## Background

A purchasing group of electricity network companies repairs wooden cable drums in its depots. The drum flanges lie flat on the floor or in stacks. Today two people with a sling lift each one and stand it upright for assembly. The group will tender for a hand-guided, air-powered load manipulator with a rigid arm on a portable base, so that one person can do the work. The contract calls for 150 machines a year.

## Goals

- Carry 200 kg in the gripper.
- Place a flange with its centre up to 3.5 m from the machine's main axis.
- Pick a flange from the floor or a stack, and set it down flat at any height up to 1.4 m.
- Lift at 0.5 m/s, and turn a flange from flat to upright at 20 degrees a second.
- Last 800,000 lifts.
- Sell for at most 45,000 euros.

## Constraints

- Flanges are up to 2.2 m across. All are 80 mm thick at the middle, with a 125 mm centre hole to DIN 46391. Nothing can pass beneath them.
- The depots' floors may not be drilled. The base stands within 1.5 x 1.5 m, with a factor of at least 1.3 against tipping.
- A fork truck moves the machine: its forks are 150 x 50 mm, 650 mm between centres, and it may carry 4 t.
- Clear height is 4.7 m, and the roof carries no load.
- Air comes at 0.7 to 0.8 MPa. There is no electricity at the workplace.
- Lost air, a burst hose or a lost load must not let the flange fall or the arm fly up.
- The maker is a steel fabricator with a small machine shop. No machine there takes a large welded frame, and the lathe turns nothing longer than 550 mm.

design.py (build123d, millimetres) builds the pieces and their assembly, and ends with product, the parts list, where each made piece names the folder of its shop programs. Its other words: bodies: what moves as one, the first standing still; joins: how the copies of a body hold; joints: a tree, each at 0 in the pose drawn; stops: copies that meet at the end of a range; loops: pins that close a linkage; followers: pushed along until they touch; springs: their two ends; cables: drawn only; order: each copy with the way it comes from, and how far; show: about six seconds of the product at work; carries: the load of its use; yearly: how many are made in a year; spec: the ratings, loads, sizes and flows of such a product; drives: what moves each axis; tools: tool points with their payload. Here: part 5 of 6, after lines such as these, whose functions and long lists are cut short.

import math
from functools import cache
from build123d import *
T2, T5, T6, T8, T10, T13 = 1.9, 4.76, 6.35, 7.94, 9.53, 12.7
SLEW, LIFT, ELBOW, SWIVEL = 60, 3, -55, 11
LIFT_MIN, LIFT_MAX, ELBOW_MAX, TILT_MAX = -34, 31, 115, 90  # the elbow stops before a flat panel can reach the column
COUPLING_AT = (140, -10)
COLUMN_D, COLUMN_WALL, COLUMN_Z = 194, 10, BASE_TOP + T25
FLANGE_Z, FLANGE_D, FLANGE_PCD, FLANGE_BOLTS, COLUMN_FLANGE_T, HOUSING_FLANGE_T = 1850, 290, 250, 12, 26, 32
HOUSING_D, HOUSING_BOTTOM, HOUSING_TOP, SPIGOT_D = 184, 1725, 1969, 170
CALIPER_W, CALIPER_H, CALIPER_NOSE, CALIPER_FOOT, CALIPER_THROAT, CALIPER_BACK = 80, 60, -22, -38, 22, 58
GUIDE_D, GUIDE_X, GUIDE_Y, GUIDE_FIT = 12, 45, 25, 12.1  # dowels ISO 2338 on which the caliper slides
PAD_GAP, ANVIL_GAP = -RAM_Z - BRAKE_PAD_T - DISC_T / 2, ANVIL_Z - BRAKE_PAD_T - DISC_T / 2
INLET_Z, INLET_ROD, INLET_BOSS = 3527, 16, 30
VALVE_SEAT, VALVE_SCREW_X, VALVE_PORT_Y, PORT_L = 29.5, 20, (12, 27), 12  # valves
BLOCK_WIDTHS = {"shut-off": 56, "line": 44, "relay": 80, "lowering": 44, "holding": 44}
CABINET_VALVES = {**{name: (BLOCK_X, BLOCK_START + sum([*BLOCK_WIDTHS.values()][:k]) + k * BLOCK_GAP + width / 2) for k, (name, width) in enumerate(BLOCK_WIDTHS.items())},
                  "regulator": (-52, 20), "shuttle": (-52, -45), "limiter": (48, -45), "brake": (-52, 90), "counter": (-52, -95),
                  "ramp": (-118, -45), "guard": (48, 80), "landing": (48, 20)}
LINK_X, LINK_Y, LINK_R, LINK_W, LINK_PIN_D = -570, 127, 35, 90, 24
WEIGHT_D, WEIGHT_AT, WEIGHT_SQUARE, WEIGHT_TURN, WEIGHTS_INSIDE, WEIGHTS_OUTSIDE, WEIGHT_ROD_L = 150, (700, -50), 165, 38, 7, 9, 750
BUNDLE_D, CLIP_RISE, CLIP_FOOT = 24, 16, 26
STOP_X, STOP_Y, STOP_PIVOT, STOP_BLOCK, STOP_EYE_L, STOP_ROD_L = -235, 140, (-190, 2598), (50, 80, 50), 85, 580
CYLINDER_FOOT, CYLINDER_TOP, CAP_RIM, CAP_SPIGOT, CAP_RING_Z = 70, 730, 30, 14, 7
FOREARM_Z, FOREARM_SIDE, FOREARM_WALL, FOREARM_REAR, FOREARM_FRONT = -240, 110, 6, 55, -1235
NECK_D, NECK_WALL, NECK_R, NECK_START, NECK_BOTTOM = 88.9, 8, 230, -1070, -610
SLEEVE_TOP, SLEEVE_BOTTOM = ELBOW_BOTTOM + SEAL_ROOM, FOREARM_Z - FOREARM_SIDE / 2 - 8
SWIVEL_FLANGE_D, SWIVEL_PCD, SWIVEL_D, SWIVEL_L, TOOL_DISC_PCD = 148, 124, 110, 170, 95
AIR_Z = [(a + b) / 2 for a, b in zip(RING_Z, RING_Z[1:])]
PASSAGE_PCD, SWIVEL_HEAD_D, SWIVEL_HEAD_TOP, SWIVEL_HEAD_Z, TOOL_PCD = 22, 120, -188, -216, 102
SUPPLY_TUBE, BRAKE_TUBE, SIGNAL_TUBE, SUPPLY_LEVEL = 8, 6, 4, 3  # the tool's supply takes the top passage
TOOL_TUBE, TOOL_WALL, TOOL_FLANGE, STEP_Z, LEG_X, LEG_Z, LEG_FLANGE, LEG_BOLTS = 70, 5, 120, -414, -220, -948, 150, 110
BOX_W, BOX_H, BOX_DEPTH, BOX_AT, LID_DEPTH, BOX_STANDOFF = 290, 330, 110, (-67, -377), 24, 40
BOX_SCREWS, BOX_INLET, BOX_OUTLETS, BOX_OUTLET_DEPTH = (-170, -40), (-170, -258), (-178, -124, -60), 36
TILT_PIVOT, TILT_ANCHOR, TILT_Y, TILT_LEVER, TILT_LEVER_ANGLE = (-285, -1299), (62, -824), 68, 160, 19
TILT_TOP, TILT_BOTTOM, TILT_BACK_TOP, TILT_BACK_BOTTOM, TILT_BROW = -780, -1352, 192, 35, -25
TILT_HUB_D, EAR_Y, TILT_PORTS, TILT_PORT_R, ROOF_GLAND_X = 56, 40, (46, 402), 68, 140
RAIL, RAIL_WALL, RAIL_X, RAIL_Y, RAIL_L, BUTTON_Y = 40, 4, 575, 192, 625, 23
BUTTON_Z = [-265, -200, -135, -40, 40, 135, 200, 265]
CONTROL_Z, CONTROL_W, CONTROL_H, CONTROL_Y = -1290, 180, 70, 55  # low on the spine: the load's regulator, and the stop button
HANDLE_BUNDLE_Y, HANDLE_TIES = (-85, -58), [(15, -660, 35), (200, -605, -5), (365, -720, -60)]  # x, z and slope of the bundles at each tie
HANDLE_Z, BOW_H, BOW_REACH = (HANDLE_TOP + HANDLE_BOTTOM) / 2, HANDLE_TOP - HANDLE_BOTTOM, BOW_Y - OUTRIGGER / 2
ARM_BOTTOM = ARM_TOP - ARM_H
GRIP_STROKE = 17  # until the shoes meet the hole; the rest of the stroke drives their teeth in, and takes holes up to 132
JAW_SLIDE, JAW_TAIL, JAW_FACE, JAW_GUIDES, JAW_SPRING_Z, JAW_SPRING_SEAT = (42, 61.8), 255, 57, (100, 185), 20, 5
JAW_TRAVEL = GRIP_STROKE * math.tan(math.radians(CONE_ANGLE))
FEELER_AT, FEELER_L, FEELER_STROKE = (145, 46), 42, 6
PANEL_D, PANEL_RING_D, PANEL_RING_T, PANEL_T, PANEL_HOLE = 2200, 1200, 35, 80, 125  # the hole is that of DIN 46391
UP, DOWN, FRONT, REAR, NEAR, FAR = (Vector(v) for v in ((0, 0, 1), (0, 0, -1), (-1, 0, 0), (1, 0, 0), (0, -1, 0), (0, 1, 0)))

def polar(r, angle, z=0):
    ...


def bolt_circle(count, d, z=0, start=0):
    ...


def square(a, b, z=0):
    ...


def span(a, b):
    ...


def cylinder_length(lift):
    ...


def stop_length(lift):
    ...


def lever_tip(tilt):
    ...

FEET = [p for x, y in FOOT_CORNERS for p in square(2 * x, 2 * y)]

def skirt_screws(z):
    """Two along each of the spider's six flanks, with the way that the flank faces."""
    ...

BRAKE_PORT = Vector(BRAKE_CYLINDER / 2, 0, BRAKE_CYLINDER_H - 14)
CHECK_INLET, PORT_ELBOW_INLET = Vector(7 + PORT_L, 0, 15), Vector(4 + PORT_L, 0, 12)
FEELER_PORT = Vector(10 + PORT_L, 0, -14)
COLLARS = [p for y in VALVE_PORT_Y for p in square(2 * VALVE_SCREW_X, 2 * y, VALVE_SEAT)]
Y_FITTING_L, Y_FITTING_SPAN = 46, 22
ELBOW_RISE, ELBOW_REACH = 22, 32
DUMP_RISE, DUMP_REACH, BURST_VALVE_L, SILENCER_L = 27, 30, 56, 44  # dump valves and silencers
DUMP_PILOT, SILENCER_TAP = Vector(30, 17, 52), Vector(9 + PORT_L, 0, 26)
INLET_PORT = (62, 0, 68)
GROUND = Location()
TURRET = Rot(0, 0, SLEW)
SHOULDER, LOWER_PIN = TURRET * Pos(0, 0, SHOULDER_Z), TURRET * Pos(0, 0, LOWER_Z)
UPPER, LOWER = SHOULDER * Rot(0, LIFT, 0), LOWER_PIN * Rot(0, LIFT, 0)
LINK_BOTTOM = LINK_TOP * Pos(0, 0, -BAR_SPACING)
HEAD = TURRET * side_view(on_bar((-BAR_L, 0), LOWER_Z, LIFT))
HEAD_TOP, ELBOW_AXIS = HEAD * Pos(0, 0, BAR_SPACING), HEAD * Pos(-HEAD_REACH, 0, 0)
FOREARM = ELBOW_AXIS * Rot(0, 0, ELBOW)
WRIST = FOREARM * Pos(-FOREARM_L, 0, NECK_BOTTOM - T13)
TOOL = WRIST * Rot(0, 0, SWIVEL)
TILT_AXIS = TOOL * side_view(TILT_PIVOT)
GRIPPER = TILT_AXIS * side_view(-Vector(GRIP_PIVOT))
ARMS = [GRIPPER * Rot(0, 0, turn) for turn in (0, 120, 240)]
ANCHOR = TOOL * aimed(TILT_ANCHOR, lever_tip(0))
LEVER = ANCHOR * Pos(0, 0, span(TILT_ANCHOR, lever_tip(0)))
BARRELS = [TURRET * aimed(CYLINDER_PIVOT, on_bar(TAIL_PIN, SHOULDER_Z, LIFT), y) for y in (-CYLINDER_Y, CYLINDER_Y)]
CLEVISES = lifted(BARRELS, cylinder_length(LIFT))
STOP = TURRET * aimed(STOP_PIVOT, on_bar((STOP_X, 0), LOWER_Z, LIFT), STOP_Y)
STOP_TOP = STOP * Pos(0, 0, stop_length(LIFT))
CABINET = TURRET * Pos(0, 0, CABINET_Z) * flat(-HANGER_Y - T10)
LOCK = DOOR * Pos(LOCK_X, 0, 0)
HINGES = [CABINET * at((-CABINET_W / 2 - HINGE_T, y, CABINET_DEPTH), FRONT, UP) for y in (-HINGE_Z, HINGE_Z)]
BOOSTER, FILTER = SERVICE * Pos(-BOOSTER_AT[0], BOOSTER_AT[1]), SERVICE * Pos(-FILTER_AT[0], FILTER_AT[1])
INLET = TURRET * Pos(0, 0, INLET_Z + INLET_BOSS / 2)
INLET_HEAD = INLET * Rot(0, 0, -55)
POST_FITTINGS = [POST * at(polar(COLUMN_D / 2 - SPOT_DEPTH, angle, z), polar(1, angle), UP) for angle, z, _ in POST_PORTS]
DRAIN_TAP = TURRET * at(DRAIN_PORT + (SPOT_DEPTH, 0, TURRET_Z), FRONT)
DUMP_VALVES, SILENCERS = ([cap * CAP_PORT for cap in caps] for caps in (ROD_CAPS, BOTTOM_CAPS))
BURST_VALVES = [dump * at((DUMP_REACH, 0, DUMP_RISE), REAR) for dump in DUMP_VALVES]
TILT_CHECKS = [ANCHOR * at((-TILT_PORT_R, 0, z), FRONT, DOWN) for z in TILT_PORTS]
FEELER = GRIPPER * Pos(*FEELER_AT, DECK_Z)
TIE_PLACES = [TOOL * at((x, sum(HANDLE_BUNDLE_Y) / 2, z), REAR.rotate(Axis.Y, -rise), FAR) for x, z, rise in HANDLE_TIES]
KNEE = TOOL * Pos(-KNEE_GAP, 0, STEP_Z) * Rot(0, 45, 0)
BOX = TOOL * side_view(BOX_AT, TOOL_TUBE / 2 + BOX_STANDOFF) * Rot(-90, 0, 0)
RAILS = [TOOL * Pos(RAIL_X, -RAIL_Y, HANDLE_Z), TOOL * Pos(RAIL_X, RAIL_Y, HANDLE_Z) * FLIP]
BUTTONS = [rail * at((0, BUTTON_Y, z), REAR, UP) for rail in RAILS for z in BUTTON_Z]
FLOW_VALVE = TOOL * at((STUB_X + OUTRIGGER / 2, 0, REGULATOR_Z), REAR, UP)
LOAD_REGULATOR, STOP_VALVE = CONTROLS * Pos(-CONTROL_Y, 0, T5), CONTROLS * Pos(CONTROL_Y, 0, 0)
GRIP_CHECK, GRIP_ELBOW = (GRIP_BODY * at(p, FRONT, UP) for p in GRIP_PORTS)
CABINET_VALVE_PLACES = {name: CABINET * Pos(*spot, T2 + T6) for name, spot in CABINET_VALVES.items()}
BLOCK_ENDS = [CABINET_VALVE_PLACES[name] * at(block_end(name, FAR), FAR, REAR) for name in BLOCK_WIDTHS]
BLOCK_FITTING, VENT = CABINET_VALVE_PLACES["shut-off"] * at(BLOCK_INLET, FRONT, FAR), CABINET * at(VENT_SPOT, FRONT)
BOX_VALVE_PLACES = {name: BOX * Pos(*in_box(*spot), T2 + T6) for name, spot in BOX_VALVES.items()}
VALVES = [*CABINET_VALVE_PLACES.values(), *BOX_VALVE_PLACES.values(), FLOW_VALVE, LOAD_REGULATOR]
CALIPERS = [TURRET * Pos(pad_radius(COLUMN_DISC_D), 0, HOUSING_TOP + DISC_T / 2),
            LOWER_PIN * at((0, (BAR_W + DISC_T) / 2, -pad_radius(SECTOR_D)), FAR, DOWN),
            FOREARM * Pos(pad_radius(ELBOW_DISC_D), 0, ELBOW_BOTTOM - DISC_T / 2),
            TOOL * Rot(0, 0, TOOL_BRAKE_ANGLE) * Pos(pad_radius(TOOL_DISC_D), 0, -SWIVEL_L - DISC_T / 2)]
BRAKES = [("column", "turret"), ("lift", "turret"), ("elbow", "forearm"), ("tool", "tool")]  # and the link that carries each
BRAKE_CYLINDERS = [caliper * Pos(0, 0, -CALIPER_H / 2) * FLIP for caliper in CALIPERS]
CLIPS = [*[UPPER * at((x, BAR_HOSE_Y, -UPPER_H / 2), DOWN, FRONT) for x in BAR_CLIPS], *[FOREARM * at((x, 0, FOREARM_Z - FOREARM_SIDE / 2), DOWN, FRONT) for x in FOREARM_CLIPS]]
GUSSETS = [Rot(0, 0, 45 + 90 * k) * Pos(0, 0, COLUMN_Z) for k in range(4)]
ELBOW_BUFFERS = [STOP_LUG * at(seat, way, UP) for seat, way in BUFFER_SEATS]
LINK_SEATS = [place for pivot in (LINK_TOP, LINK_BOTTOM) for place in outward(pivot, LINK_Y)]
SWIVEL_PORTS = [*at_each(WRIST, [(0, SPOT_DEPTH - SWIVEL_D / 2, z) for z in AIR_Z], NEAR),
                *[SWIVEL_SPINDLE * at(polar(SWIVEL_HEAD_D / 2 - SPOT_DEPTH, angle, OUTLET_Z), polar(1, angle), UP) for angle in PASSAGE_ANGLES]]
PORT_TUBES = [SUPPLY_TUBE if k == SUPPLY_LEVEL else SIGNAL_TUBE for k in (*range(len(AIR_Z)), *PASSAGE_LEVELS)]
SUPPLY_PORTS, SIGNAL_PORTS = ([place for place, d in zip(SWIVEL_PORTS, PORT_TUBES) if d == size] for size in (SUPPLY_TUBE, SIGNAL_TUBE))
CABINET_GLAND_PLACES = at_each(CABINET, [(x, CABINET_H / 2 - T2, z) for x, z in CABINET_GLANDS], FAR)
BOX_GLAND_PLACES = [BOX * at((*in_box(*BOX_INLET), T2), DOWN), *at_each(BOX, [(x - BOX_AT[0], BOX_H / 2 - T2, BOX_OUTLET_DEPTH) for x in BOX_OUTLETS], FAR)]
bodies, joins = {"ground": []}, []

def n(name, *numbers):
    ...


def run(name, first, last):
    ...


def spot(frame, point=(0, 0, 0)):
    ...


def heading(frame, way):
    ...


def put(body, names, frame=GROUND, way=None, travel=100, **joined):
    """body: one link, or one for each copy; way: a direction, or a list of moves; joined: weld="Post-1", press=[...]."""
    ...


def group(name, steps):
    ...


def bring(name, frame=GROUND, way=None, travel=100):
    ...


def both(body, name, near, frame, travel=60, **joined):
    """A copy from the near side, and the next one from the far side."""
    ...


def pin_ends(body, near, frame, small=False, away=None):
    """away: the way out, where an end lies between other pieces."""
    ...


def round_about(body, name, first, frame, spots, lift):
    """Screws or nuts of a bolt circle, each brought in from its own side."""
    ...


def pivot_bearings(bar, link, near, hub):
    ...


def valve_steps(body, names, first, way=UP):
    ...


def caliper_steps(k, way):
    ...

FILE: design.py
def cylinder_steps(k, side):
    frame, m, barrel, rod = BARRELS[k], k + 1, f"{side} barrel", f"{side} rod"
    return [
        group(f"{side} piston", [
            put(rod, n("Piston", m)),
            {**put(rod, n("Wear band", m)), "in_place": "opened"},
            put(rod, n("Piston seal", m), frame, UP, 30),
            put(rod, n("Piston O-ring", m), frame, UP, 20),
            put(rod, n("Piston rod", m), frame, UP, 20),
            put(rod, n("Piston bolt, thread lock", m), frame, DOWN, 70)]),
        group(f"{side} rod cap", [
            put(barrel, n("Rod cap", m)),
            put(barrel, n("Rod bush", m), frame, DOWN, 35, press=f"Rod cap-{m}"),
            put(barrel, n("Rod seal", m), frame, UP, 20),
            put(barrel, n("Rod gland", m), frame, UP, 20),
            put(barrel, n("Rod wiper", m), frame, UP, 20, press=f"Rod gland-{m}"),
            put(barrel, n("Cap O-ring", m + 2), frame, DOWN, 20),
            put(barrel, n("Cap dowel", 2 * k + 5, 2 * k + 6), frame, UP, 15, press=f"Rod cap-{m}")]),
        group(f"{side} bottom cap", [
            put(barrel, n("Bottom cap", m)),
            put(barrel, n("Cap O-ring", m), frame, UP, 20),
            put(barrel, n("Cap dowel", 2 * k + 1, 2 * m), frame, DOWN, 15, press=f"Bottom cap-{m}")]),
        group(f"{side} cylinder", [
            put(barrel, n("Bottom plate", m)),
            put(barrel, n("Cylinder eye", m), frame, DOWN, 30, weld=f"Bottom plate-{m}"),
            put(barrel, n("Cylinder bearing", m), frame, NEAR, 25, press=f"Cylinder eye-{m}"),
            bring(f"{side} bottom cap", frame, UP, 30),
            put(barrel, n("Cylinder barrel", m), frame, UP, 30),
            bring(f"{side} piston", frame, UP, 300),
            bring(f"{side} rod cap", frame, UP, 320),
            put(barrel, n("Top plate", m), frame, UP, 260),
            put(barrel, run("Tie rod", 4 * k + 1, 4 * k + 4), frame, UP, 700),
            put(barrel, run("Tie nut", 8 * k + 1, 8 * k + 4), frame, DOWN, 25),
            put(barrel, run("Tie nut", 8 * k + 5, 8 * k + 8), frame, UP, 25),
            put(rod, n("Clevis stud, thread lock", m), frame, UP, 40),
            put(rod, n("Clevis", m), frame, UP, 50),
            put(barrel, n("Dump valve", m), DUMP_VALVES[k], UP, 20),
            put(barrel, n("Hose-burst valve", m), frame, DOWN, 20),
            put(barrel, n("Silencer", m), SILENCERS[k], UP, 20)]),
        bring(f"{side} cylinder", TURRET, [REAR * 100 + DOWN * 12, REAR * 65 + DOWN * 16, DOWN * 115, (NEAR, FAR)[k] * 600]),
        put("turret", n("Cylinder pin", m), TURRET, [NEAR * 70, REAR * 400]), *pin_ends("turret", 9 + 2 * k, TURRET, away=REAR * 400),
        put(rod, n("Cylinder pin", m + 2), UPPER, [NEAR * 70, REAR * 800]), *pin_ends(rod, 13 + 2 * k, UPPER, away=REAR * 800)]


def jaws_aside(travel):
    return {name: heading(arm, REAR * travel) for k, arm in enumerate(ARMS, 1) for name in bodies[f"jaw {k}"]}


def hub_steps(bar, k, tube):
    return [put(bar, n(name, k), TURRET, NEAR, 360, weld=tube) for name in ("Fork hub", "Head hub", "Link pin")]


def weight_steps(first, layers, way, travel):
    return [put("upper bar", run("Counterweight", 4 * k + 1, 4 * k + 4), UPPER, way, travel) for k in range(first, first + layers)]


base_steps = [
    group("slab", [put("ground", n("Ballast slab")), put("ground", run("Levelling foot", 1, len(FEET)), GROUND, DOWN, 145),
                   put("ground", run("Foot jam screw", 1, len(FEET)), GROUND, UP, 30)]),
    group("column", [
        put("ground", n("Foot plate")),
        put("ground", n("Column tube"), GROUND, UP, 30, weld="Foot plate-1"),
        *[put("ground", n("Gusset", k + 1), place, UP + REAR, 40, weld=["Foot plate-1", "Column tube-1"]) for k, place in enumerate(GUSSETS)],
        put("ground", n("Column flange"), GROUND, UP, 30, weld="Column tube-1")]),
    *[group(f"pocket {k}", [
        put("ground", n("Fork pocket", k)),
        put("ground", n("Pocket pad", 2 * k - 1, 2 * k), GROUND, DOWN, 30, weld=f"Fork pocket-{k}"),
        put("ground", n("Pocket end", k), GROUND, FAR, 30, weld=f"Fork pocket-{k}")]) for k in (1, 2)],
    bring("slab"), bring("column", GROUND, UP),
    put("ground", run("Foot washer", 1, 4), GROUND, UP, 20), put("ground", run("Foot bolt", 1, 4), GROUND, UP, 70),
    bring("pocket 1", GROUND, UP), bring("pocket 2", GROUND, UP),
    put("ground", run("Pad washer", 1, 8), GROUND, UP, 100), put("ground", run("Pad bolt", 1, 8), GROUND, UP, 100),
    put("ground", n("Air coupling"), GROUND, [UP * 160, REAR * 700]),
    {**put("ground", n("Safety chain"), linked="Gusset-3"), "in_place": "opened"}]

turret_steps = [
    group("main bearing", [
        put("ground", n("Main housing")),
        put(["ground", "turret"], n("Main upper cup") + n("Main upper cone"), GROUND, UP, 45, press="Main housing-1"),
        put(["ground", "turret"], n("Main lower cup") + n("Main lower cone"), GROUND, DOWN, 55, press="Main housing-1"),
        put("ground", n("Main lower seal"), GROUND, DOWN, 20, press="Main housing-1"),
        put("ground", n("Column disc"), GROUND, UP, 20), put("ground", n("Main cover"), GROUND, UP, 20),
        put("ground", n("Main upper seal"), GROUND, UP, 50, press="Main cover-1"),
        put("ground", run("Main cover screw", 1, 6), GROUND, UP, 80)]),
    group("turret", [
        put("turret", n("Turret plate")),
        put("turret", n("Reservoir post"), TURRET, UP, 30, weld="Turret plate-1"),
        *[put("turret", n("Cylinder lug", k), TURRET, UP, 30, weld="Turret plate-1") for k in (2, 3, 1, 4)],
        put("turret", n("Column bracket"), TURRET, DOWN, 30, weld="Turret plate-1"),
        put("turret", n("Bridge"), TURRET, UP, 30, weld="Reservoir post-1"),
        put("turret", n("Lift bracket"), TURRET, UP, 30, weld="Bridge-1"),
        put("turret", n("Upright", 1, 2), TURRET, UP, 30, weld="Bridge-1"),
        put("turret", n("Stop cheek", 1, 2), TURRET, FRONT, 80, weld="Bridge-1"),
        put("turret", n("Cabinet hanger") + n("Service hanger"), TURRET, DOWN, 30, weld="Bridge-1"),
        *[put("turret", n("Levelling block", 2 * k + 1, 2 * k + 2) + run("Cover post", 3 * k + 1, 3 * k + 3), TURRET, way, 30, weld=f"Upright-{k + 1}") for k, way in enumerate((NEAR, FAR))],
        put("turret", n("Inlet arm"), TURRET, FRONT, 30, weld="Upright-2"),
        put("turret", n("Inlet boss"), TURRET, NEAR, 30, weld="Inlet arm-1"),
        put("turret", n("Main spindle"), TURRET, DOWN, 20), put("turret", run("Spindle screw", 1, 12), TURRET, DOWN, 50),
        bring("main bearing", GROUND, DOWN, 330),
        put("turret", n("Main seal ring"), GROUND, DOWN, 45), put("turret", n("Main locknut"), GROUND, DOWN, 30)]),
    bring("turret", GROUND, UP, 170),
    *[step for name, lift in (("Flange bolt", DOWN * 90), ("Flange nut", UP * 30)) for step in round_about("ground", name, 1, GROUND, bolt_circle(FLANGE_BOLTS, FLANGE_PCD, start=15), lift)],
    *caliper_steps(0, [REAR * 120])]

arm_steps = [
    group("lower bar", [
        put("lower bar", n("Lower bar")), *hub_steps("lower bar", 2, "Lower bar-1"),
        put("lower bar", n("Root plate"), LOWER, NEAR, weld=["Lower bar-1", "Fork hub-2"]),
        put("lower bar", n("Brake sector"), LOWER, FAR, weld=["Lower bar-1", "Fork hub-2"]),
        put("lower bar", n("Stop stub"), LOWER, FAR, 20, weld="Brake sector-1"),
        *pivot_bearings("lower bar", "turret", 3, "Fork hub-2"), *pivot_bearings("lower bar", "head", 7, "Head hub-2")]),
    group("upper bar", [
        put("upper bar", n("Upper bar")), *hub_steps("upper bar", 1, "Upper bar-1"),
        *both("upper bar", "Tail plate", 1, UPPER, 100, weld=["Upper bar-1", "Fork hub-1"]),
        put("upper bar", n("Tail web", 1, 2), UPPER, UP, 80, weld=["Tail plate-1", "Tail plate-2"]),
        *[put("upper bar", n("Tail lug", k + 1), UPPER, way, 20, weld=f"Tail plate-{k + 1}") for k, way in enumerate((NEAR, FAR))],
        put("upper bar", n("Tail strap"), UPPER, DOWN, 20), put("upper bar", n("Tail bolt", 1, 2), UPPER, UP, 170), put("upper bar", n("Tail nut", 1, 2), UPPER, DOWN, 25),
        *pivot_bearings("upper bar", "turret", 1, "Fork hub-1"), *pivot_bearings("upper bar", "head", 5, "Head hub-1"),
        *[put("upper bar", n("Cylinder bearing", k + 2), UPPER, [NEAR * 25, DOWN * 100], press=f"Tail plate-{k}") for k in (1, 2)],
        put("upper bar", run("Hose clip", 1, 4), UPPER, DOWN, 20), put("upper bar", run("Clip screw", 1, 4), UPPER, DOWN, 20), put("upper bar", n("Vent screw"), UPPER, NEAR, 25)]),
    group("peg", [put("head", n("Stop peg")), put("head", n("Peg buffer"), HEAD, DOWN, 30, press="Stop peg-1")]),
    group("head", [
        put("head", n("Elbow housing")),
        put("head", n("Head shelf", 1), HEAD, DOWN, weld="Elbow housing-1"), put("head", n("Head shelf", 2), HEAD, UP, weld="Elbow housing-1"),
        *both("head", "Cheek", 1, HEAD, 30, weld=["Head shelf-1", "Head shelf-2"]),
        put("head", n("Head roof"), HEAD, UP + FRONT, 30, weld=["Cheek-1", "Cheek-2"]),
        put("head", n("Elbow stop lug"), HEAD, DOWN, 30, weld="Head shelf-1"),
        put(["head", "forearm"], n("Elbow cup", 1) + n("Elbow cone", 1), HEAD, [UP * 39, REAR * 300], press="Elbow housing-1"),
        put(["head", "forearm"], n("Elbow cup", 2) + n("Elbow cone", 2), HEAD, DOWN, 50, press="Elbow housing-1"),
        put("head", n("Elbow seal", 1), HEAD, [UP * 12, REAR * 300], press="Elbow housing-1"), put("head", n("Elbow seal", 2), HEAD, DOWN, 20, press="Elbow housing-1"),
        put("head", n("Elbow disc"), HEAD, DOWN, 20), put("head", run("Disc screw", 1, 6), HEAD, DOWN, 30),
        *[put("head", n("Elbow buffer", k), place, UP, 15) for k, place in enumerate(ELBOW_BUFFERS, 1)],
        bring("peg", HEAD, FRONT, 60), put("head", n("Peg screw"), HEAD, DOWN, 35)]),
    bring("lower bar", TURRET, FRONT, 320), bring("upper bar", TURRET, FRONT, 1000),
    *both("turret", "Levelling bar", 1, TURRET), put("turret", n("Fork pin", 1, 2), TURRET, NEAR, 450), *pin_ends("turret", 1, TURRET), *pin_ends("turret", 3, TURRET),
    *[put("turret", n(name, *pair), TURRET, way, 40) for name in ("Levelling locknut", "Levelling screw") for pair, way in (((1, 4), FRONT), ((2, 3), REAR))],
    bring("head", HEAD, FRONT, 130),
    put("head", n("Head pin", 1, 2), HEAD, NEAR, 280), *pin_ends("head", 5, HEAD), *pin_ends("head", 7, HEAD),
    *[step for k, (side, way) in enumerate((("near", NEAR), ("far", FAR)), 1) for step in (
        group(f"{side} link", [put(f"{side} link", n("Link", k)), *[
            put([f"{side} link", bar], n("Link outer ring", j) + n("Link inner ring", j), TURRET, way, 25, press=f"Link-{k}") for j, bar in ((k, "upper bar"), (k + 2, "lower bar"))]]),
        bring(f"{side} link", TURRET, way, 30))],
    *pin_ends("upper bar", 1, TURRET, small=True), *pin_ends("lower bar", 3, TURRET, small=True),
    *caliper_steps(1, [REAR * 60, FAR * 250]),
    put("stop rod", n("Stop eye"), TURRET, FAR, 80), put("lower bar", n("Pin washer", 19), TURRET, FAR, 15), put("lower bar", n("Pin bolt, thread lock", 19), TURRET, FAR, 35),
    group("stop rod", [
        put("stop rod", n("Stop rod")),
        *[put("stop rod", [name], STOP, DOWN, STOP_ROD_L) for name in run("Stop nut", 1, 3) + n("Stop washer", 1)],
        put("stop rod", n("Stop buffer", 1), STOP, DOWN, STOP_ROD_L, press="Stop rod-1"), put("stop block", n("Stop block"), STOP, DOWN, STOP_ROD_L),
        put("stop rod", n("Rise buffer"), STOP, DOWN, STOP_ROD_L, press="Stop rod-1"),
        *[put("stop rod", [name], STOP, DOWN, STOP_ROD_L) for name in n("Rise washer") + n("Stop nut", 4, 5)]]),
    bring("stop rod", STOP, [DOWN * 40, FRONT * 120, FAR * 300]), *both("stop block", "Stop trunnion screw, thread lock", 1, STOP, 50),
    *cylinder_steps(0, "near"), *cylinder_steps(1, "far"),
    *[put("upper bar", run("Counterweight", 4 * k + 1, 4 * k + 4), UPPER, REAR, 350) for k in range(WEIGHTS_INSIDE)],
    put("upper bar", run("Weight shim", 1, 4), UPPER, REAR, 350),
    put("upper bar", run("Counterweight rod", 1, 4), UPPER, NEAR, 520),
    *weight_steps(WEIGHTS_INSIDE, WEIGHTS_OUTSIDE, NEAR, 280), *weight_steps(WEIGHTS_INSIDE + WEIGHTS_OUTSIDE, WEIGHTS_OUTSIDE, FAR, 280),
    put("upper bar", run("Counterweight nut", 1, 4), UPPER, NEAR, 50), put("upper bar", run("Counterweight nut", 5, 8), UPPER, FAR, 50)]

forearm_steps = [
    group("neck", [
        put("forearm", n("Gooseneck")), put("forearm", n("Neck flange"), FOREARM, DOWN, 20, weld="Gooseneck-1"),
        put("forearm", n("Forearm mouth"), FOREARM, REAR, 190, weld="Gooseneck-1"), put("forearm", n("Neck collar"), FOREARM, REAR, 20, weld="Gooseneck-1")]),
    group("forearm", [
        put("forearm", n("Forearm box")), put("forearm", n("Forearm sleeve"), FOREARM, UP, 200, weld="Forearm box-1"),
        put("forearm", n("Forearm end"), FOREARM, REAR, 20, weld="Forearm box-1"), put("forearm", n("Elbow bracket"), FOREARM, REAR, 20, weld="Forearm end-1"),
        put("forearm", n("Elbow striker"), FOREARM, UP, 20, weld="Forearm box-1"), bring("neck", FOREARM, FRONT, 200),
        put("forearm", n("Elbow spindle"), FOREARM, DOWN, 450, press="Forearm sleeve-1"),
        put("forearm", run("Hose clip", 5, 8), FOREARM, DOWN, 20), put("forearm", run("Clip screw", 5, 8), FOREARM, DOWN, 20)]),
    bring("forearm", FOREARM, DOWN, 300),
    put("forearm", n("Elbow seal ring"), HEAD, [UP * 30, REAR * 350, NEAR * 300]), put("forearm", n("Elbow locknut"), HEAD, [UP * 16, REAR * 350, NEAR * 300]),
    *caliper_steps(2, [REAR * 100])]
joins.append(["Forearm mouth-1", "Forearm box-1", "weld"])

tool_steps = [
    group("swivel spindle", [
        put("tool", n("Swivel spindle")), *[put("tool", n("Swivel O-ring", k), TOOL, UP, 140) for k in range(1, 6)], put("tool", run("Passage plug", 1, 4), TOOL, DOWN, 20)]),
    group("swivel", [
        put("forearm", n("Swivel housing")),
        *[put(["forearm", "tool"], n(f"{name} cup") + n(f"{name} cone"), TOOL, way, 55, press="Swivel housing-1") for name, way in (("Swivel", UP), ("Swivel lower", DOWN))],
        put("forearm", n("Swivel seal"), TOOL, DOWN, 15, press="Swivel housing-1"), put("forearm", n("Tool disc"), TOOL, DOWN, 20), put("forearm", run("Disc screw", 7, 12), TOOL, DOWN, 30),
        bring("swivel spindle", TOOL, DOWN, 200), put("tool", n("Swivel locknut"), TOOL, UP, 35), put("forearm", n("Access plug, thread lock"), WRIST, FAR, 15),
        *[put("forearm" if 2 * k <= len(places) else "tool", n(name, k), place, UP, 15)
          for name, places in (("Push-in fitting", SIGNAL_PORTS), ("Supply fitting", SUPPLY_PORTS)) for k, place in enumerate(places, 1)]]),
    bring("swivel", TOOL, DOWN, 30), *round_about("forearm", "Swivel screw", 1, WRIST, bolt_circle(6, SWIVEL_PCD), UP * 35),
    group("tool post", [
        put("tool", n("Tool step")), put("tool", n("Knee plate"), KNEE, UP, 30, weld="Tool step-1"),
        put("tool", n("Tool neck"), TOOL, UP, 80, weld="Knee plate-1"), put("tool", n("Tool leg"), TOOL, DOWN, 80, weld="Tool step-1"),
        put("tool", n("Tool flange"), TOOL, UP, 20, weld="Tool neck-1"), put("tool", n("Leg flange"), TOOL, DOWN, 20, weld="Tool leg-1"),
        put("tool", n("Tool bracket"), CALIPERS[3], REAR, 40, weld="Tool flange-1"), put("tool", n("Box standoff", 1, 2), TOOL, FAR, 20, weld="Tool step-1")]),
    bring("tool post", TOOL, DOWN, 100), *round_about("tool", "Swivel screw", 7, TOOL, bolt_circle(4, TOOL_PCD), DOWN * 70),
    *caliper_steps(3, [REAR * 100]),
    put("tool", n("Valve box"), BOX, UP, 30), put("tool", n("Box valve plate"), BOX, UP, 120), put("tool", n("Box screw", 1, 2), BOX, UP, 120),
    put("tool", n("Box back screw", 1, 2), BOX, DOWN, 15),
    *valve_steps("tool", n("Grip valve") + n("Tilt valve") + n("Anti-release valve") + n("Threshold sensor") + n("Unload valve") + n("Brake selector")
                 + n("Tool brake valve"), len(CABINET_VALVES)),
    *[put("tool", [name], place, UP, 15) for name, place in zip(n("Hose grommet", 5) + run("Bundle grommet", 2, 4), BOX_GLAND_PLACES)],
    put("tool", n("Valve box lid"), BOX, UP, 30), put("tool", n("Lid screw", 1), BOX, FRONT, 15), put("tool", n("Lid screw", 2), BOX, REAR, 15),
    group("tilt cylinder", [put(["tilt barrel", "tilt rod"], n("Tilt cylinder") + n("Tilt rod")), put("tilt barrel", n("Tilt check valve", 1, 2), ANCHOR, FRONT, 15)]),
    group("tilt housing", [
        put("tool", n("Tilt side", 1)),
        *[put("tool", n(name), TOOL, FAR, 20, weld="Tilt side-1") for name in ("Tilt back", "Tilt roof", "Tilt front")],
        put("tool", n("Tilt side", 2), TOOL, FAR, 20, weld=n("Tilt back") + n("Tilt roof") + n("Tilt front")),
        put("tool", n("Housing flange"), TOOL, UP, 20, weld=n("Tilt side", 1, 2)),
        put("tool", n("Handle stub"), TOOL, UP, 20, weld="Tilt roof-1"), put("tool", n("Outrigger"), TOOL, REAR, 50, weld="Handle stub-1"),
        # The slider is welded at this panel's size, and cannot be reset for another
        put("tool", n("Outrigger slider"), TOOL, REAR, 140, weld="Outrigger-1"), put("tool", n("Handle spine"), TOOL, REAR, 20, weld="Outrigger slider-1"),
        put("tool", n("Handle brace"), TOOL, NEAR, 50, weld=n("Outrigger") + n("Handle spine")),
        *both("tool", "Handle bow", 1, TOOL, 20, weld="Handle spine-1"),
        *[step for k, struts in ((1, (1, 4)), (2, (2, 3))) for step in (
            put("tool", n("Rail strut", *struts), TOOL, FRONT, 20, weld=f"Handle bow-{k}"), put("tool", n("Button rail", k), TOOL, FRONT, 50, weld=n("Rail strut", *struts)))],
        put("tool", n("Control plate"), TOOL, REAR, 20, weld="Handle spine-1"),
        *[put("tool", n("Spine plug", k), TOOL, way, 20, press="Handle spine-1") for k, way in ((1, UP), (2, DOWN))],
        put("tool", run("Button valve", 1, len(BUTTONS)), TOOL, FRONT, 20),
        put("tool", run("Black button", 1, len(BUTTON_Z)) + run("Red button", 1, len(BUTTON_Z)), TOOL, REAR, 20),
        put("tool", n("Stop valve"), TOOL, FRONT, 20), put("tool", n("Stop button"), TOOL, REAR, 20), *valve_steps("tool", n("Load regulator"), len(VALVES) - 1),
        put("tool", n("Roof grommet"), TOOL, UP, 20), *valve_steps("tool", n("Flow regulator"), len(VALVES) - 2, [UP * 50, FAR * 200]),
        bring("tilt cylinder", ANCHOR, UP, 700),
        put("tool", n("Anchor pin"), TOOL, NEAR, 170), *pin_ends("tool", 5, TOOL, small=True)]),
    bring("tilt housing", TOOL, DOWN, 60), *round_about("tool", "Leg bolt", 1, TOOL, square(LEG_BOLTS, LEG_BOLTS), UP * 30),
    *[group(f"leg {k}", [put("gripper", n("Leg plate", k)), put("gripper", n("Gripper leg", k), GRIPPER, DOWN, 20, weld=f"Leg plate-{k}")]) for k in (1, 2, 3)],
    group("grip cylinder", [put(["gripper", "cone"], n("Grip cylinder") + n("Grip rod")), put("gripper", n("Piloted check valve") + n("Grip elbow"), GRIPPER, FRONT, 15)]),
    group("gripper", [
        put("gripper", n("Spider deck")),
        put("gripper", run("Gripper arm", 1, 3), GRIPPER, UP, 20, weld="Spider deck-1"), put("gripper", n("Spider top"), GRIPPER, UP, 20, weld=run("Gripper arm", 1, 3)),
        put("gripper", n("Tilt stop", 1, 2), GRIPPER, UP, 20, weld="Spider top-1"),
        put("gripper", run("Jaw guide", 1, 6), GRIPPER, DOWN, 20, weld="Spider deck-1"),
        put("gripper", n("Gripper ear", 1, 2), GRIPPER, UP, 20, weld="Spider top-1"), put("gripper", n("Tilt hub"), GRIPPER, NEAR, 140, weld=n("Gripper ear", 1, 2)),
        *both("gripper", "Needle bearing", 1, GRIPPER, 25, press="Tilt hub-1"),
        *[bring(f"leg {k}", arm, REAR, 180) for k, arm in enumerate(ARMS, 1)],
        put("gripper", run("U-bolt", 1, 6), GRIPPER, DOWN, 130), put("gripper", run("U-bolt nut", 1, 12), GRIPPER, UP, 15),
        *[put(f"jaw {k}", n("Jaw", k), arm, [FRONT * 160, DOWN * 100]) for k, arm in enumerate(ARMS, 1)],
        {**put("cone", n("Mandrel cone"), GRIPPER, DOWN, 130), "aside": jaws_aside(20)}, put("cone", n("Thrust washer"), GRIPPER, UP, 170),
        *[put("gripper", n("Jaw spring", k), arm, NEAR, 30) for k, arm in enumerate(ARMS, 1)],
        bring("grip cylinder", GRIPPER, UP, 170), put("gripper", run("Grip cylinder screw", 1, 4), GRIPPER, UP, 120),
        put("cone", n("Cone screw, thread lock"), GRIPPER, DOWN, 150),
        *[step for k, arm in enumerate(ARMS, 1) for step in (
            put(f"jaw {k}", n("Jaw shoe", k), arm, REAR, 30), put(f"jaw {k}", n("Shoe screw, thread lock", 2 * k - 1, 2 * k), arm, REAR, 30))],
        put(["gripper", "feeler"], n("Feeler valve") + n("Feeler plunger"), GRIPPER, DOWN, 80),
        put("gripper", run("Pilot finger", 1, 3), GRIPPER, DOWN, 160), put("gripper", run("Pilot screw", 1, 6), GRIPPER, DOWN, 170),
        *[put("gripper", n("Spider skirt", k), arm, polar(1, 60), 40) for k, arm in enumerate(ARMS, 1)],
        *[put("gripper", run("Skirt screw, thread lock", 4 * k + 1, 4 * k + 4), GRIPPER, out, 15) for k, (_, out) in enumerate(skirt_screws(0)[::2])],
        put("gripper", run("Pad locknut", 1, 3), GRIPPER, DOWN, 20), put("gripper", run("Support pad", 1, 3), GRIPPER, DOWN, 60)]),
    bring("gripper", TOOL, DOWN, 200),
    put("tool", n("Tilt pin"), TOOL, NEAR, 170), *pin_ends("tool", 17, TOOL),
    put("gripper", n("Lever pin"), TOOL, NEAR, 150), *pin_ends("gripper", 7, TOOL, small=True),
    *both("tool", "Tilt cover", 1, TOOL, 25), put("tool", run("Tilt cover screw", 1, 4), TOOL, NEAR, 15), put("tool", run("Tilt cover screw", 5, 8), TOOL, FAR, 15)]

air_steps = [
    put(["turret", "inlet"], n("Inlet swivel stem") + n("Inlet swivel head"), TURRET, UP, 20), put("turret", n("Elbow fitting", 1), TURRET, DOWN, 15),
    *[put("turret", n(name), place, UP, 20) for name, place in zip(("Non-return valve", "Reservoir outlet", "Inspection plug", "Safety valve", "Drain tap"), [*POST_FITTINGS, DRAIN_TAP])],
    put("turret", n("Air filter"), TURRET, FAR, 30), put("turret", n("Service screw", 3, 4), TURRET, FAR, 70),
    put("turret", n("Booster"), TURRET, FAR, 30), put("turret", n("Service screw", 1, 2), TURRET, FAR, 30),
    group("valve block", [
        put("turret", n("Shut-off valve")), put("turret", n("Block inlet"), BLOCK_FITTING, UP, 15),
        *[put("turret", some, CABINET, FAR, 15) for k, name in enumerate(("Line regulator", "Piloted relay", "Lowering valve", "Holding valve"), 1) for some in (n("Valve sleeve", k), n(name))],
        put("turret", n("Block outlet"), CABINET, FAR, 15)]),
    group("cabinet", [
        put("turret", n("Cabinet")), put("turret", n("Cabinet valve plate"), CABINET, UP, 120), bring("valve block", CABINET, UP, 120),
        put("turret", run("Valve screw", 1, 2 * len(BLOCK_WIDTHS)), CABINET, UP, 40), put("turret", n("Shut-off knob"), CABINET, NEAR, 70)]),
    bring("cabinet", CABINET, UP, 30), *[put("turret", run(name, 1, 4), CABINET, UP, 120) for name in ("Cabinet washer", "Cabinet screw")],
    *valve_steps("turret", n("Precision regulator") + n("Shuttle valve") + n("Pressure limiter") + n("Brake valve") + n("Cycle counter")
                 + n("Ramp valve") + n("Supply guard valve") + n("Landing sensor"), len(BLOCK_WIDTHS)),
    put("turret", n("Button valve", 17) + n("Stop valve", 2), CABINET, [FAR * 16, UP * 90]), put("turret", n("Black button", 9) + n("Park knob"), CABINET, NEAR, 20),
    put("turret", n("Cabinet vent"), VENT, UP, 15), put("turret", n("Vent nut"), VENT, DOWN, 15),
    put("turret", n("Bundle grommet", 1) + run("Hose grommet", 1, 4), CABINET, FAR, 15),
    group("door", [
        put("door", n("Cabinet door")), put(["door", "lock"], n("Lock housing") + n("Lock barrel"), LOCK, DOWN, 40), put("door", n("Lock nut"), LOCK, UP, 35),
        put("lock", n("Lock cam"), LOCK, UP, 10), put("lock", n("Lock cam screw"), LOCK, UP, 15)]),
    {**bring("door", CABINET, [FRONT * 8, UP * 60])},
    *[put(["turret", "door"], n("Hinge frame leaf", k) + n("Hinge door leaf", k), CABINET, FRONT, 20) for k in (1, 2)],
    put(["turret", "turret", "door", "door"], run("Hinge screw", 1, 4), CABINET, FRONT, 20),
    *both("turret", "Fork cover", 1, TURRET), put("turret", run("Fork cover screw", 1, 3), TURRET, NEAR, 20), put("turret", run("Fork cover screw", 4, 6), TURRET, FAR, 20),
    {**put("load", n("Drum flange"), GRIPPER, DOWN, 120), "aside": {**jaws_aside(-JAW_TRAVEL), **{name: [0, 0, GRIP_STROKE] for name in bodies["cone"]}}}]


# ======== Joints

def joint(name, kind, on, moves, frame, way, **more):
    return {"name": name, "type": kind, "on": on, "moves": moves, "at": spot(frame), "axis": heading(frame, way), **more}


def loop(a, b, frame):
    return {"between": [a, b], "at": spot(frame), "axis": heading(frame, FAR)}


joints = [
    # Column, elbow and swivel are turned by hand.
    joint("column", "hinge", "ground", "turret", Pos(0, 0, HOUSING_TOP), UP),
    # The arm's whole travel; this long tool sets its load on the floor 11 degrees before the lower stop.
    joint("lift", "hinge", "turret", "upper bar", SHOULDER, FAR, range=[LIFT_MIN - LIFT, LIFT_MAX - LIFT]),
    joint("lower pivot", "hinge", "turret", "lower bar", LOWER_PIN, FAR),
    joint("head pivot", "hinge", "upper bar", "head", HEAD_TOP, FAR),
    # The buffers end the elbow's swing before a flat panel can reach the column, however the tool is turned.
    # Near the top of the lift a half-tilted one can still meet the column's brake disc or the cabinet; nothing interlocks the two.
    joint("elbow", "hinge", "head", "forearm", ELBOW_AXIS, UP, range=[-ELBOW_MAX - ELBOW, ELBOW_MAX - ELBOW]),
    joint("swivel", "hinge", "forearm", "tool", TOOL * Pos(0, 0, -SWIVEL_L / 2), UP),
    joint("tilt", "hinge", "tool", "gripper", TILT_AXIS, FAR, range=[0, TILT_MAX]),
    joint("grip", "slide", "gripper", "cone", GRIPPER * Pos(0, 0, ARM_BOTTOM), UP, range=[0, GRIP_STROKE]),
    *[joint(f"jaw {k}", "slide", "gripper", f"jaw {k}", arm * Pos(JAW_GUIDES[0], 0, sum(JAW_SLIDE) / 2), REAR, range=[-JAW_TRAVEL, 0]) for k, arm in enumerate(ARMS, 1)],
    joint("set down", "slide", "gripper", "load", GRIPPER * Pos(0, 0, -PANEL_T / 2), DOWN, range=[0, 120], after={"grip": GRIP_STROKE}, comes_out=True, holds_by=["Jaw shoe-1", "Drum flange-1"]),
    joint("feeler", "slide", "gripper", "feeler", FEELER * Pos(0, 0, -FEELER_L), DOWN, range=[0, FEELER_STROKE], after={"grip": GRIP_STROKE, "set down": 120}, holds_by="load"),
    *[one for side, link, barrel in zip(("near", "far"), LINK_SEATS, BARRELS) for one in (
        {**joint(f"{side} link pivot", "hinge", "upper bar", f"{side} link", link, UP), "axis": heading(TURRET, FAR)},
        joint(f"{side} cylinder pivot", "hinge", "turret", f"{side} barrel", barrel, FAR),
        joint(f"{side} piston", "slide", f"{side} barrel", f"{side} rod", barrel * Pos(0, 0, CYLINDER_TOP), UP,
              range=[cylinder_length(LIFT_MAX) - cylinder_length(LIFT), cylinder_length(LIFT_MIN) - cylinder_length(LIFT)]))],
    joint("stop pivot", "hinge", "lower bar", "stop rod", STOP_TOP, FAR),
    joint("stop slide", "slide", "stop rod", "stop block", STOP, DOWN, range=[stop_length(LIFT_MIN) - stop_length(LIFT), stop_length(LIFT_MAX) - stop_length(LIFT)]),
    joint("tilt cylinder pivot", "hinge", "tool", "tilt barrel", ANCHOR, FAR),
    joint("tilt piston", "slide", "tilt barrel", "tilt rod", ANCHOR * Pos(0, 0, 420), UP, range=[0, span(TILT_ANCHOR, lever_tip(TILT_MAX)) - span(TILT_ANCHOR, lever_tip(0))]),
    # The ram's push draws the caliper along its pins until the fixed pad bears too.
    *[one for (name, link), caliper in zip(BRAKES, CALIPERS) for one in (
        joint(f"{name} float", "slide", link, f"{name} caliper", caliper * Pos(GUIDE_X, 0, 0), DOWN, range=[0, ANVIL_GAP]),
        joint(f"{name} brake", "slide", f"{name} caliper", f"{name} pad", caliper * Pos(0, 0, -CALIPER_H / 2), UP, range=[0, PAD_GAP + ANVIL_GAP], after={f"{name} float": ANVIL_GAP}))],
    joint("inlet", "hinge", "turret", "inlet", INLET * Pos(0, 0, 40), UP),
    joint("lock", "hinge", "door", "lock", LOCK, UP, range=[0, 90], holds_by=["Lock housing-1", "Lock barrel-1"]),
    joint("door", "hinge", "turret", "door", HINGES[0], NEAR, range=[0, 180], after={"lock": 90}, holds_by="hand"),
]
loops = [
    loop("head", "lower bar", HEAD),
    *[loop(f"{side} link", "lower bar", LINK_BOTTOM * Pos(0, y, 0)) for side, y in (("near", -LINK_Y), ("far", LINK_Y))],
    *[loop(f"{side} rod", "upper bar", clevis) for side, clevis in zip(("near", "far"), CLEVISES)],
    loop("stop block", "turret", STOP), loop("tilt rod", "gripper", LEVER),
]

# ======== Hoses

# All power and logic are air; the machine has no electrics, boards or encoders.
# Supply: dry air at 0.7 to 0.8 MPa, up to 400 normal litres a cycle. Blue hose, inlet swivel, filter, booster, non-return valve,
#   reservoir in the turret's post with its safety valve and bottom drain, then the cabinet's row of valves.
#   Led up from the floor as it is here, the blue hose allows part of a turn only; for endless turning it hangs from the roof.
# Shut-off: the first valve of the row closes the reservoir and vents all behind it; its knob under the cabinet takes a padlock.
#   The arm then rests on the air that the holding valve shuts in; for service that is let out by hand at the dump valves.
# Lift: the line regulator feeds the relay, and the relay the rod side of both cylinders, through lowering valve, holding valve and
#   14 mm hose; their other side breathes through the silencers. The cabinet's regulator holds the empty balance (0.195 MPa).
#   The loaded balance is set at the handle, by the load regulator and its gauge (0.30 MPa for 95 kg, 0.41 for 200), and can be
#   trimmed while the load hangs. The ramp valve lets it rise by 0.04 MPa a second and fall at once, and the shuttle valve gives
#   the higher of the two to the relay's pilot. The counter counts loads; the black knob resets it.
# Overload: the limiter in the relay's pilot line is sealed at 0.45 MPa. The arm then lifts 235 kg at most; 400 kg would tip the base.
# Lost load: the air under each piston leaves through its silencer's nozzle. When the arm rises faster than 0.55 m/s, the pressure
#   there (1 kPa) opens the dump valve on the rod cap, which vents the cylinder until the arm is slow again; it needs no supply.
#   With 200 kg lost the arm peaks at 1.1 m/s and stops within 0.55 m. Nearer the top than that, the rise buffer takes the rest.
# Run line: air from the brake selector, through the stop button's valve before it and the park knob's behind it. It holds both brake
#   valves shut and, through the supply guard, the holding valve open. Vented, or its tube lost, it brakes the arm and shuts the cylinders.
# Stop: the latching button on the handle vents the run line and the feed of all buttons. Grip and tilt stay held by their check valves.
# Lost air: the supply guard senses the line, and vents the holding valve's pilot at 0.55 MPa, before any balance can sag. Behind
#   that valve no tube branches off. A hose-burst valve on each rod cap shuts at 1000 l/min; lowering at 0.5 m/s takes 690.
# Lowering valve: when the cylinders' pressure is 0.05 MPa above the relay's pilot, it shuts the relay off and vents them through its
#   3 mm nozzle. A load that loses its signal in mid-air thus sinks at 0.15 m/s, and its weight keeps the pressure up until it lands.
# Arm bundle: supply (8 x 6 tube) and the landed signal go out, loaded balance and run line come back, through the hollow elbow spindle and
#   the four passages of the tool swivel. A fifth tube ends at the elbow's caliper.
# Grip: two black buttons in series set the grip valve, which feeds the grip cylinder through the piloted check valve in its port.
#   The load regulator has air only through the threshold sensor (jaws clamped), the feeler valve (a panel lies against the pads)
#   and the unload valve, which the operator must set with the load button.
# Release: two red buttons in series reset the unload valve. The landing sensor reads the pressure ahead of the holding valve, and is
#   fed by that valve's pilot: it sends air only while the cylinders are open to it and at the empty balance, neither above nor below.
#   After a second of that signal the anti-release valve lets the buttons open the jaws. A lost tube keeps them shut.
# Tilt: one button for each way pilots the tilt valve, which feeds the tilt cylinder through the flow regulator. A check valve in each
#   of the cylinder's ports opens only while the other line is fed, so that a lost tube leaves the panel where it is.
# Brakes: two buttons switch the selector, which fills or vents the run line. The brake valve in the tool's box feeds the tool's caliper,
#   the one in the cabinet the other three. The park knob lies between the two, and sets only those three.
HOSE, BLUE_HOSE = "black rubber", "#1c2f86 plastic"


def via(link, frame, *points):
    """Stations of a hose on one link: (x, y, z), or (x, y, z, way) where it must run that way."""
    return [(link, Vector(spot(frame, p[:3])), Vector(heading(frame, p[3])) if len(p) > 3 else None) for p in points]


def hose(d, finish, *stretches):
    stations = sum(stretches, [])
    legs = [(b[1] - a[1]).normalized() for a, b in zip(stations, stations[1:])]
    ways = [way or legs[max(k - 1, 0)] + legs[min(k, len(legs) - 1)] for k, (_, _, way) in enumerate(stations)]
    return {"d": d, "finish": finish, "through": [[link, spot(GROUND, p), heading(GROUND, way.normalized())] for (link, p, _), way in zip(stations, ways)]}


def port(link, valve_place, collar, way):
    """One of a valve's collars; UP leaves it, DOWN enters it."""
    return via(link, valve_place, (*(COLLARS[collar] + UP * PORT_L), way))


def tube(frame, start, end, height, d=4):
    """Arched over the valves of a box, at that height from its back."""
    middle = (frame.inverse() * Pos((start[-1][1] + end[0][1]) / 2)).position
    return hose(d, BLUE_HOSE, start, via(start[0][0], frame, (middle.X, middle.Y, height)), end)


def jumper(link, a, leaves, b, enters, d=4):
    """From one valve to the next."""
    start, end = port(link, a, leaves, UP), port(link, b, enters, DOWN)
    return tube(a, start, end, VALVE_SEAT + PORT_L + min(45, span(start[0][1], end[0][1]) / 2), d)


def gland(link, place, way, x=0, y=0):
    return via(link, place, (x, y, 0, way))


def brake_port(k):
    return via(f"{BRAKES[k][0]} caliper", BRAKE_CYLINDERS[k], (*(BRAKE_PORT + REAR * PORT_L), FRONT))


def sleeved(name, way):
    return via("tool", TOOL * Pos(SLEEVE_MOUTH), (*SLEEVE_TUBES[name], 0, way))


def into_box(name, rise):
    """One of the short sleeve's tubes, from its end to that height in the valve box."""
    return via("tool", BOX_GLAND_PLACES[0], (*SLEEVE_TUBES[name], -8, DOWN), (*SLEEVE_TUBES[name], -rise))


def cable_tie(place):
    """Round the two bundles to the handle."""
    x, r = (HANDLE_BUNDLE_Y[1] - HANDLE_BUNDLE_Y[0]) / 2, BUNDLE_D / 2 + 2
    return hose(4, "light grey plastic", via("tool", place, (0, r, 0, REAR), (x, r, 0, REAR), (x + r, 0, 0, NEAR), (x, -r, 0, FRONT),
                                             (-x, -r, 0, FRONT), (-x - r, 0, 0, FAR), (-x, r, 0, REAR), (-0.5, r, 0, REAR)))


def tied(y):
    return via("tool", TOOL, *[(x, y, z, REAR.rotate(Axis.Y, -rise)) for x, z, rise in HANDLE_TIES])


def clipped(link, clips):
    return [station for clip in clips for station in via(link, clip, (0, 0, CLIP_RISE, REAR))]


_, LINE, RELAY, LOWERING, HOLDING, REGULATOR, SHUTTLE, LIMITER, BRAKE_VALVE, COUNTER, RAMP, GUARD, LANDING = CABINET_VALVE_PLACES.values()
GRIP_VALVE, TILT_VALVE, ANTI_RELEASE, THRESHOLD, UNLOAD, SELECTOR, TOOL_BRAKE_VALVE = BOX_VALVE_PLACES.values()
SWIVEL_TUBES = [(-6, 4), (6, 4), (-4, -6), (4, -6)]  # where each leaves the arm bundle's sleeve
SLEEVE_MOUTH = (-45, -75, -275)  # of the short sleeve from the swivel's head to the valve box
SLEEVE_TUBES = {"supply": (-4, 0), "brake": (3.5, -2.5), "balance": (5, 2.5), "landed": (1, 5), "run": (-0.5, -6)}  # where each lies in it
FEELER_TUBE, GRIP_FORK = Pos(9.5, -2, -10), (-68, -48, 200)  # in its grommet; over the spider's top
FITTING_L, NECK_HOSE_X = 17, NECK_D / 2 + BUNDLE_D / 2 + 3

cables = [
    # ---- Supply
    hose(16, BLUE_HOSE, via("ground", GROUND, (*COUPLING_AT, COLUMN_Z + 90, UP)),
         via("ground", TURRET, (82, -146, 520), (165, -240, 1120), (190, -320, 1700), (202, -378, 2280), (200, -400, 2880), (150, -270, 3290), (95, -145, 3560)),
         via("inlet", INLET_HEAD, (*INLET_PORT, FRONT))),
    hose(10, HOSE, via("turret", TURRET, (0, ELBOW_REACH, INLET_Z - INLET_BOSS / 2 - ELBOW_RISE, FAR), (-35, 150, 3450), (-110, 275, 3150), (-250, 300, 2800), (-200, 335, 2580),
                       (-20, 365, 2520), (70, 355, 2440), (55, 275, 2380)), via("turret", FILTER, (-24, 0, 38, REAR))),
    hose(10, HOSE, via("turret", FILTER, (24, 0, 38, REAR), (85, -15, 38), (110, -65, 62), (62, -75, 92), (50, 33, 90, FAR))),
    hose(10, HOSE, via("turret", BOOSTER, (20, 48, 60, FAR)), via("turret", TURRET, (-95, 255, 2550), (-135, 195, 2550)), via("turret", POST_FITTINGS[0], (0, 0, 50, DOWN))),
    hose(14, HOSE, via("turret", POST_FITTINGS[1], (0, 0, 28, UP)), via("turret", TURRET, (-128, -160, 2555), (-122, -225, 2572), (-72, -258, 2578)),
         gland("turret", CABINET_GLAND_PLACES[1], DOWN), via("turret", CABINET, (-2, 120, 23, NEAR), (-2, -108, 23, NEAR)), via("turret", BLOCK_FITTING, (0, 0, 28, DOWN))),
    # ---- Balance cylinders
    hose(14, HOSE, via("turret", BLOCK_ENDS[-1], (Y_FITTING_SPAN / 2, 0, Y_FITTING_L, UP)), gland("turret", CABINET_GLAND_PLACES[4], UP), via("turret", TURRET, (165, -248, 2595), (245, -228, 2645)),
         via("near barrel", BURST_VALVES[0], (0, 0, BURST_VALVE_L, DOWN))),
    hose(14, HOSE, via("turret", BLOCK_ENDS[-1], (-Y_FITTING_SPAN / 2, 0, Y_FITTING_L, UP)), gland("turret", CABINET_GLAND_PLACES[3], UP),
         via("turret", TURRET, (135, -280, 2580), (250, -290, 2545), (375, -180, 2470), (395, 20, 2450), (370, 200, 2510), (290, 235, 2630)),
         via("far barrel", BURST_VALVES[1], (0, 0, BURST_VALVE_L, DOWN))),
    *[hose(6, HOSE, via(f"{side} barrel", dump, (*DUMP_PILOT, REAR), (160, 32, 4, REAR), (470, 24, 6, REAR)), via(f"{side} barrel", silencer, (*SILENCER_TAP, FRONT)))
      for side, dump, silencer in zip(("near", "far"), DUMP_VALVES, SILENCERS)],
    # ---- Column and lift brakes
    hose(6, HOSE, port("turret", BRAKE_VALVE, 1, UP), via("turret", CABINET, (-30, 150, 84), (22, 195, 58)), gland("turret", CABINET_GLAND_PLACES[2], UP, 0, 4),
         via("turret", TURRET, (-5, -232, 2558), (-90, -226, 2550), (-125, -180, 2510), (-115, -40, 2330), (-88, 85, 2200), (-10, 175, 2105),
             (120, 175, 2045), (255, 135, 2005), (330, 65, 1925)), brake_port(0)),
    hose(6, HOSE, port("turret", BRAKE_VALVE, 3, UP), via("turret", CABINET, (5, 135, 76), (34, 190, 46)), gland("turret", CABINET_GLAND_PLACES[2], UP, 0, -4),
         via("turret", TURRET, (5, -240, 2580), (-92, -224, 2584), (-136, -188, 2610), (-112, -120, 2646), (-45, -25, 2650), (0, 15, 2700)), brake_port(1)),
    # ---- Arm bundle, and its branches
    hose(BUNDLE_D, HOSE, via("turret", CABINET_GLAND_PLACES[0], (0, 0, -40, UP), (0, 0, 0, UP)),
         via("turret", TURRET, (-120, -280, 2680), (-30, -335, 2775), (125, -395, 2806, REAR), (205, -315, 2820, FAR), (160, -222, 2850), (108, -160, 2905), (40, -135, 3000)),
         via("upper bar", UPPER, (-170, -110, -135)), clipped("upper bar", CLIPS[:4]),
         via("upper bar", UPPER, (-1420, -55, -85)), via("head", ELBOW_AXIS, (150, -15, 195), (72, 0, 196, FRONT), (0, 0, 122, DOWN)),
         via("forearm", FOREARM, (0, 0, SLEEVE_BOTTOM + 5, DOWN), (-78, 0, SLEEVE_BOTTOM - 73, FRONT)), clipped("forearm", CLIPS[4:]),
         via("forearm", WRIST, (NECK_R, 0, T13 + FOREARM_Z - NECK_BOTTOM - NECK_HOSE_X - 4, FRONT), (NECK_HOSE_X, 0, T13 + FOREARM_Z - NECK_BOTTOM - NECK_R, DOWN), (NECK_HOSE_X + 8, 0, 95))),
    hose(6, HOSE, via("forearm", FOREARM, (-30, 14, SLEEVE_BOTTOM - 55), (40, 20, SLEEVE_BOTTOM - 45), (150, 10, -290), (190, 0, -235)), brake_port(2)),
    *[hose(d, HOSE, via("forearm", WRIST, (NECK_HOSE_X + 8 + x, y, 95, DOWN), (86 + x, y - 25, 10), (66 + x, y - 79, z / 2 + 20), (22, -107, z + 21)), via("forearm", place, (0, 0, FITTING_L, DOWN)))
      for (x, y), z, place, d in zip(SWIVEL_TUBES[::-1], AIR_Z, SWIVEL_PORTS, PORT_TUBES)],
    # ---- From the swivel's head to the valve box, and from there to the tool brake
    *[hose(d, HOSE, via("tool", place, (0, 0, FITTING_L, UP)), via("tool", TOOL, *run_by), sleeved(name, DOWN))
      for place, d, (name, run_by) in zip(SWIVEL_PORTS[4:], PORT_TUBES[4:], (
          ("balance", [(90, 45, -231), (72, 40, -262), (49, -9, -272), (31, -44, -259), (-17, -59, -251)]), ("landed", [(-60, 92, -198), (-105, 35, -205), (-72, -48, -232)]),
          ("supply", [(-92, -48, -206), (-78, -82, -226)]), ("run", [(10, -105, -210)])))],
    hose(BRAKE_TUBE, HOSE, sleeved("brake", UP), via("tool", TOOL, (5, -84, -240), (80, -125, -255), (160, -115, -255), (178, -80, -252)), brake_port(3)),
    hose(16, HOSE, via("tool", TOOL, (*SLEEVE_MOUTH, DOWN), (-75, -75, -335), (-145, -75, -352), (-205, -55, -310), (-190, 5, -262)), via("tool", BOX_GLAND_PLACES[0], (0, 0, 0, DOWN), (0, 0, -8, DOWN))),
    # ---- To the handle: each bundle feeds one rail of button valves
    hose(BUNDLE_D, HOSE, via("tool", BOX_GLAND_PLACES[1], (0, 0, -10, UP), (0, 0, 0, UP)),
         via("tool", TOOL, (-170, 100, -820), (-160, 15, -905), (-125, -75, -830)), tied(HANDLE_BUNDLE_Y[0]), via("tool", TOOL, (395, -90, -910), (470, -85, -1000),
             (590, -60, -985), (645, -45, -870), (645, -45, -680), (690, -85, -535), (595, -165, -530), (RAIL_X - 22, BUTTON_Y - RAIL_Y, HANDLE_Z + BUTTON_Z[-1] + 28, DOWN))),
    hose(BUNDLE_D, HOSE, via("tool", BOX_GLAND_PLACES[2], (0, 0, -10, UP), (0, 0, 0, UP)),
         via("tool", TOOL, (-135, 115, -790), (-135, 35, -890), (-110, -55, -825)), tied(HANDLE_BUNDLE_Y[1]), via("tool", TOOL, (410, -50, -900), (470, 5, -1005),
             (580, 50, -1000), (645, 48, -880), (645, 48, -680), (695, 88, -540), (600, 165, -530), (RAIL_X - 22, RAIL_Y - BUTTON_Y, HANDLE_Z + BUTTON_Z[-1] + 28, DOWN))),
    *[cable_tie(place) for place in TIE_PLACES],
    *[hose(12, HOSE, via("tool", rail, *[(-50, BUTTON_Y, z) for z in (BUTTON_Z[0], BUTTON_Z[-1])])) for rail in RAILS],
    # ---- From those bundles to the load regulator, in and out, and through the stop button's valve
    *[hose(4, HOSE, via("tool", TOOL, (590, -60, -985), (660, -85 + gap, -1110), (735, -102 + gap, -1225 + 2 * gap), (776, -92 + gap / 2, CONTROL_Z + rise)), port("tool", LOAD_REGULATOR, collar, DOWN))
      for collar, gap, rise in ((1, 0, 24), (0, -8, 0))],
    hose(12, HOSE, via("tool", TOOL, (580, 50, -1000), (612, CONTROL_Y, -1110), (604, CONTROL_Y, -1235)), via("tool", STOP_VALVE, (0, 0, -44, UP))),
    # ---- Tilt: through the flow regulator to both ends of the cylinder
    *[hose(6, BLUE_HOSE, port("tool", TILT_VALVE, corner, UP), via("tool", TOOL, (x, 152, -400), (x / 2 - 50, 145, -470)), gland("tool", BOX_GLAND_PLACES[3], UP, gap, 5),
           via("tool", TOOL, (-20 + gap, 90, -630), (95 + 2 * gap, 50, -678 - gap)), port("tool", FLOW_VALVE, inlet, DOWN))
      for corner, x, gap, inlet in ((1, -45, -4, 2), (3, 5, 4, 3))],
    *[hose(6, BLUE_HOSE, port("tool", FLOW_VALVE, corner, UP), via("tool", TOOL, (120, y, -740), (ROOF_GLAND_X, y, TILT_TOP, DOWN)),
           via("tilt barrel", ANCHOR, *run_by), via("tilt barrel", check, (*CHECK_INLET, FRONT)))
      for corner, y, check, run_by in zip((0, 1), (4, -4), TILT_CHECKS, ([], [(-102, -4, 50), (-88, 0, 300)]))],
    # ---- Grip: twin tube with a loop at the tilt pivot; it parts at the cylinder, for the check valve and the other port
    hose(12, HOSE, port("tool", GRIP_VALVE, 3, UP), via("tool", TOOL, (-105, 166, -400), (-72, 135, -470)), gland("tool", BOX_GLAND_PLACES[3], UP, 0, -6),
         via("tool", TOOL, (-90, 105, -800), (-150, 92, -1150), (-160, 100, -1330)),
         via("gripper", GRIPPER, (270, 72, 200), (266, -40, 196), (195, -82, 196), (70, -94, 196), (-15, -92, 196), (*GRIP_FORK, FAR))),
    hose(6, HOSE, via("gripper", GRIPPER, (*GRIP_FORK, FAR), (-73, -18, 210, FAR)), via("gripper", GRIP_CHECK, (*CHECK_INLET, FRONT))),
    hose(6, HOSE, via("gripper", GRIPPER, (*GRIP_FORK, FAR), (-72, -19, 176, DOWN)), via("gripper", GRIP_ELBOW, (*PORT_ELBOW_INLET, FRONT))),
    # ---- Feeler: twin tube beside the grip's
    hose(8, HOSE, gland("tool", BOX_GLAND_PLACES[3] * FEELER_TUBE, UP), gland("tool", BOX_GLAND_PLACES[3] * FEELER_TUBE * Pos(0, 0, 20), UP),
         via("tool", TOOL, (-74, 108, -800), (-134, 96, -1150), (-142, 112, -1330)), via("gripper", GRIPPER, (282, 86, 175), (268, 66, 90), (220, 48, 50)),
         via("gripper", FEELER, (*FEELER_PORT, FRONT))),
    *[tube(BOX, gland("tool", BOX_GLAND_PLACES[3] * FEELER_TUBE, DOWN) + via("tool", BOX, (BOX_OUTLETS[2] - BOX_AT[0] + x, 124, 62)), port("tool", place, collar, DOWN), 80)
      for x, place, collar in ((18, THRESHOLD, 0), (12, UNLOAD, 2))],
    # ---- Logic in the cabinet
    *[jumper("turret", *ends) for ends in (
        (LINE, 1, REGULATOR, 2), (LINE, 1, BRAKE_VALVE, 6, 6), (REGULATOR, 0, SHUTTLE, 1), (RAMP, 2, SHUTTLE, 0), (RAMP, 0, COUNTER, 1),
        (SHUTTLE, 2, LIMITER, 0), (LIMITER, 2, RELAY, 2), (LIMITER, 3, LOWERING, 0), (LINE, 3, GUARD, 2), (BRAKE_VALVE, 2, GUARD, 1),
        (GUARD, 3, HOLDING, 3), (GUARD, 0, LANDING, 0), (LOWERING, 1, LANDING, 2))],
    hose(SUPPLY_TUBE, BLUE_HOSE, gland("turret", CABINET_GLAND_PLACES[0] * Pos(*SWIVEL_TUBES[0], -40), DOWN), via("turret", CABINET, (-111, 143, 57), (28, -29, 96)), port("turret", LINE, 0, DOWN)),
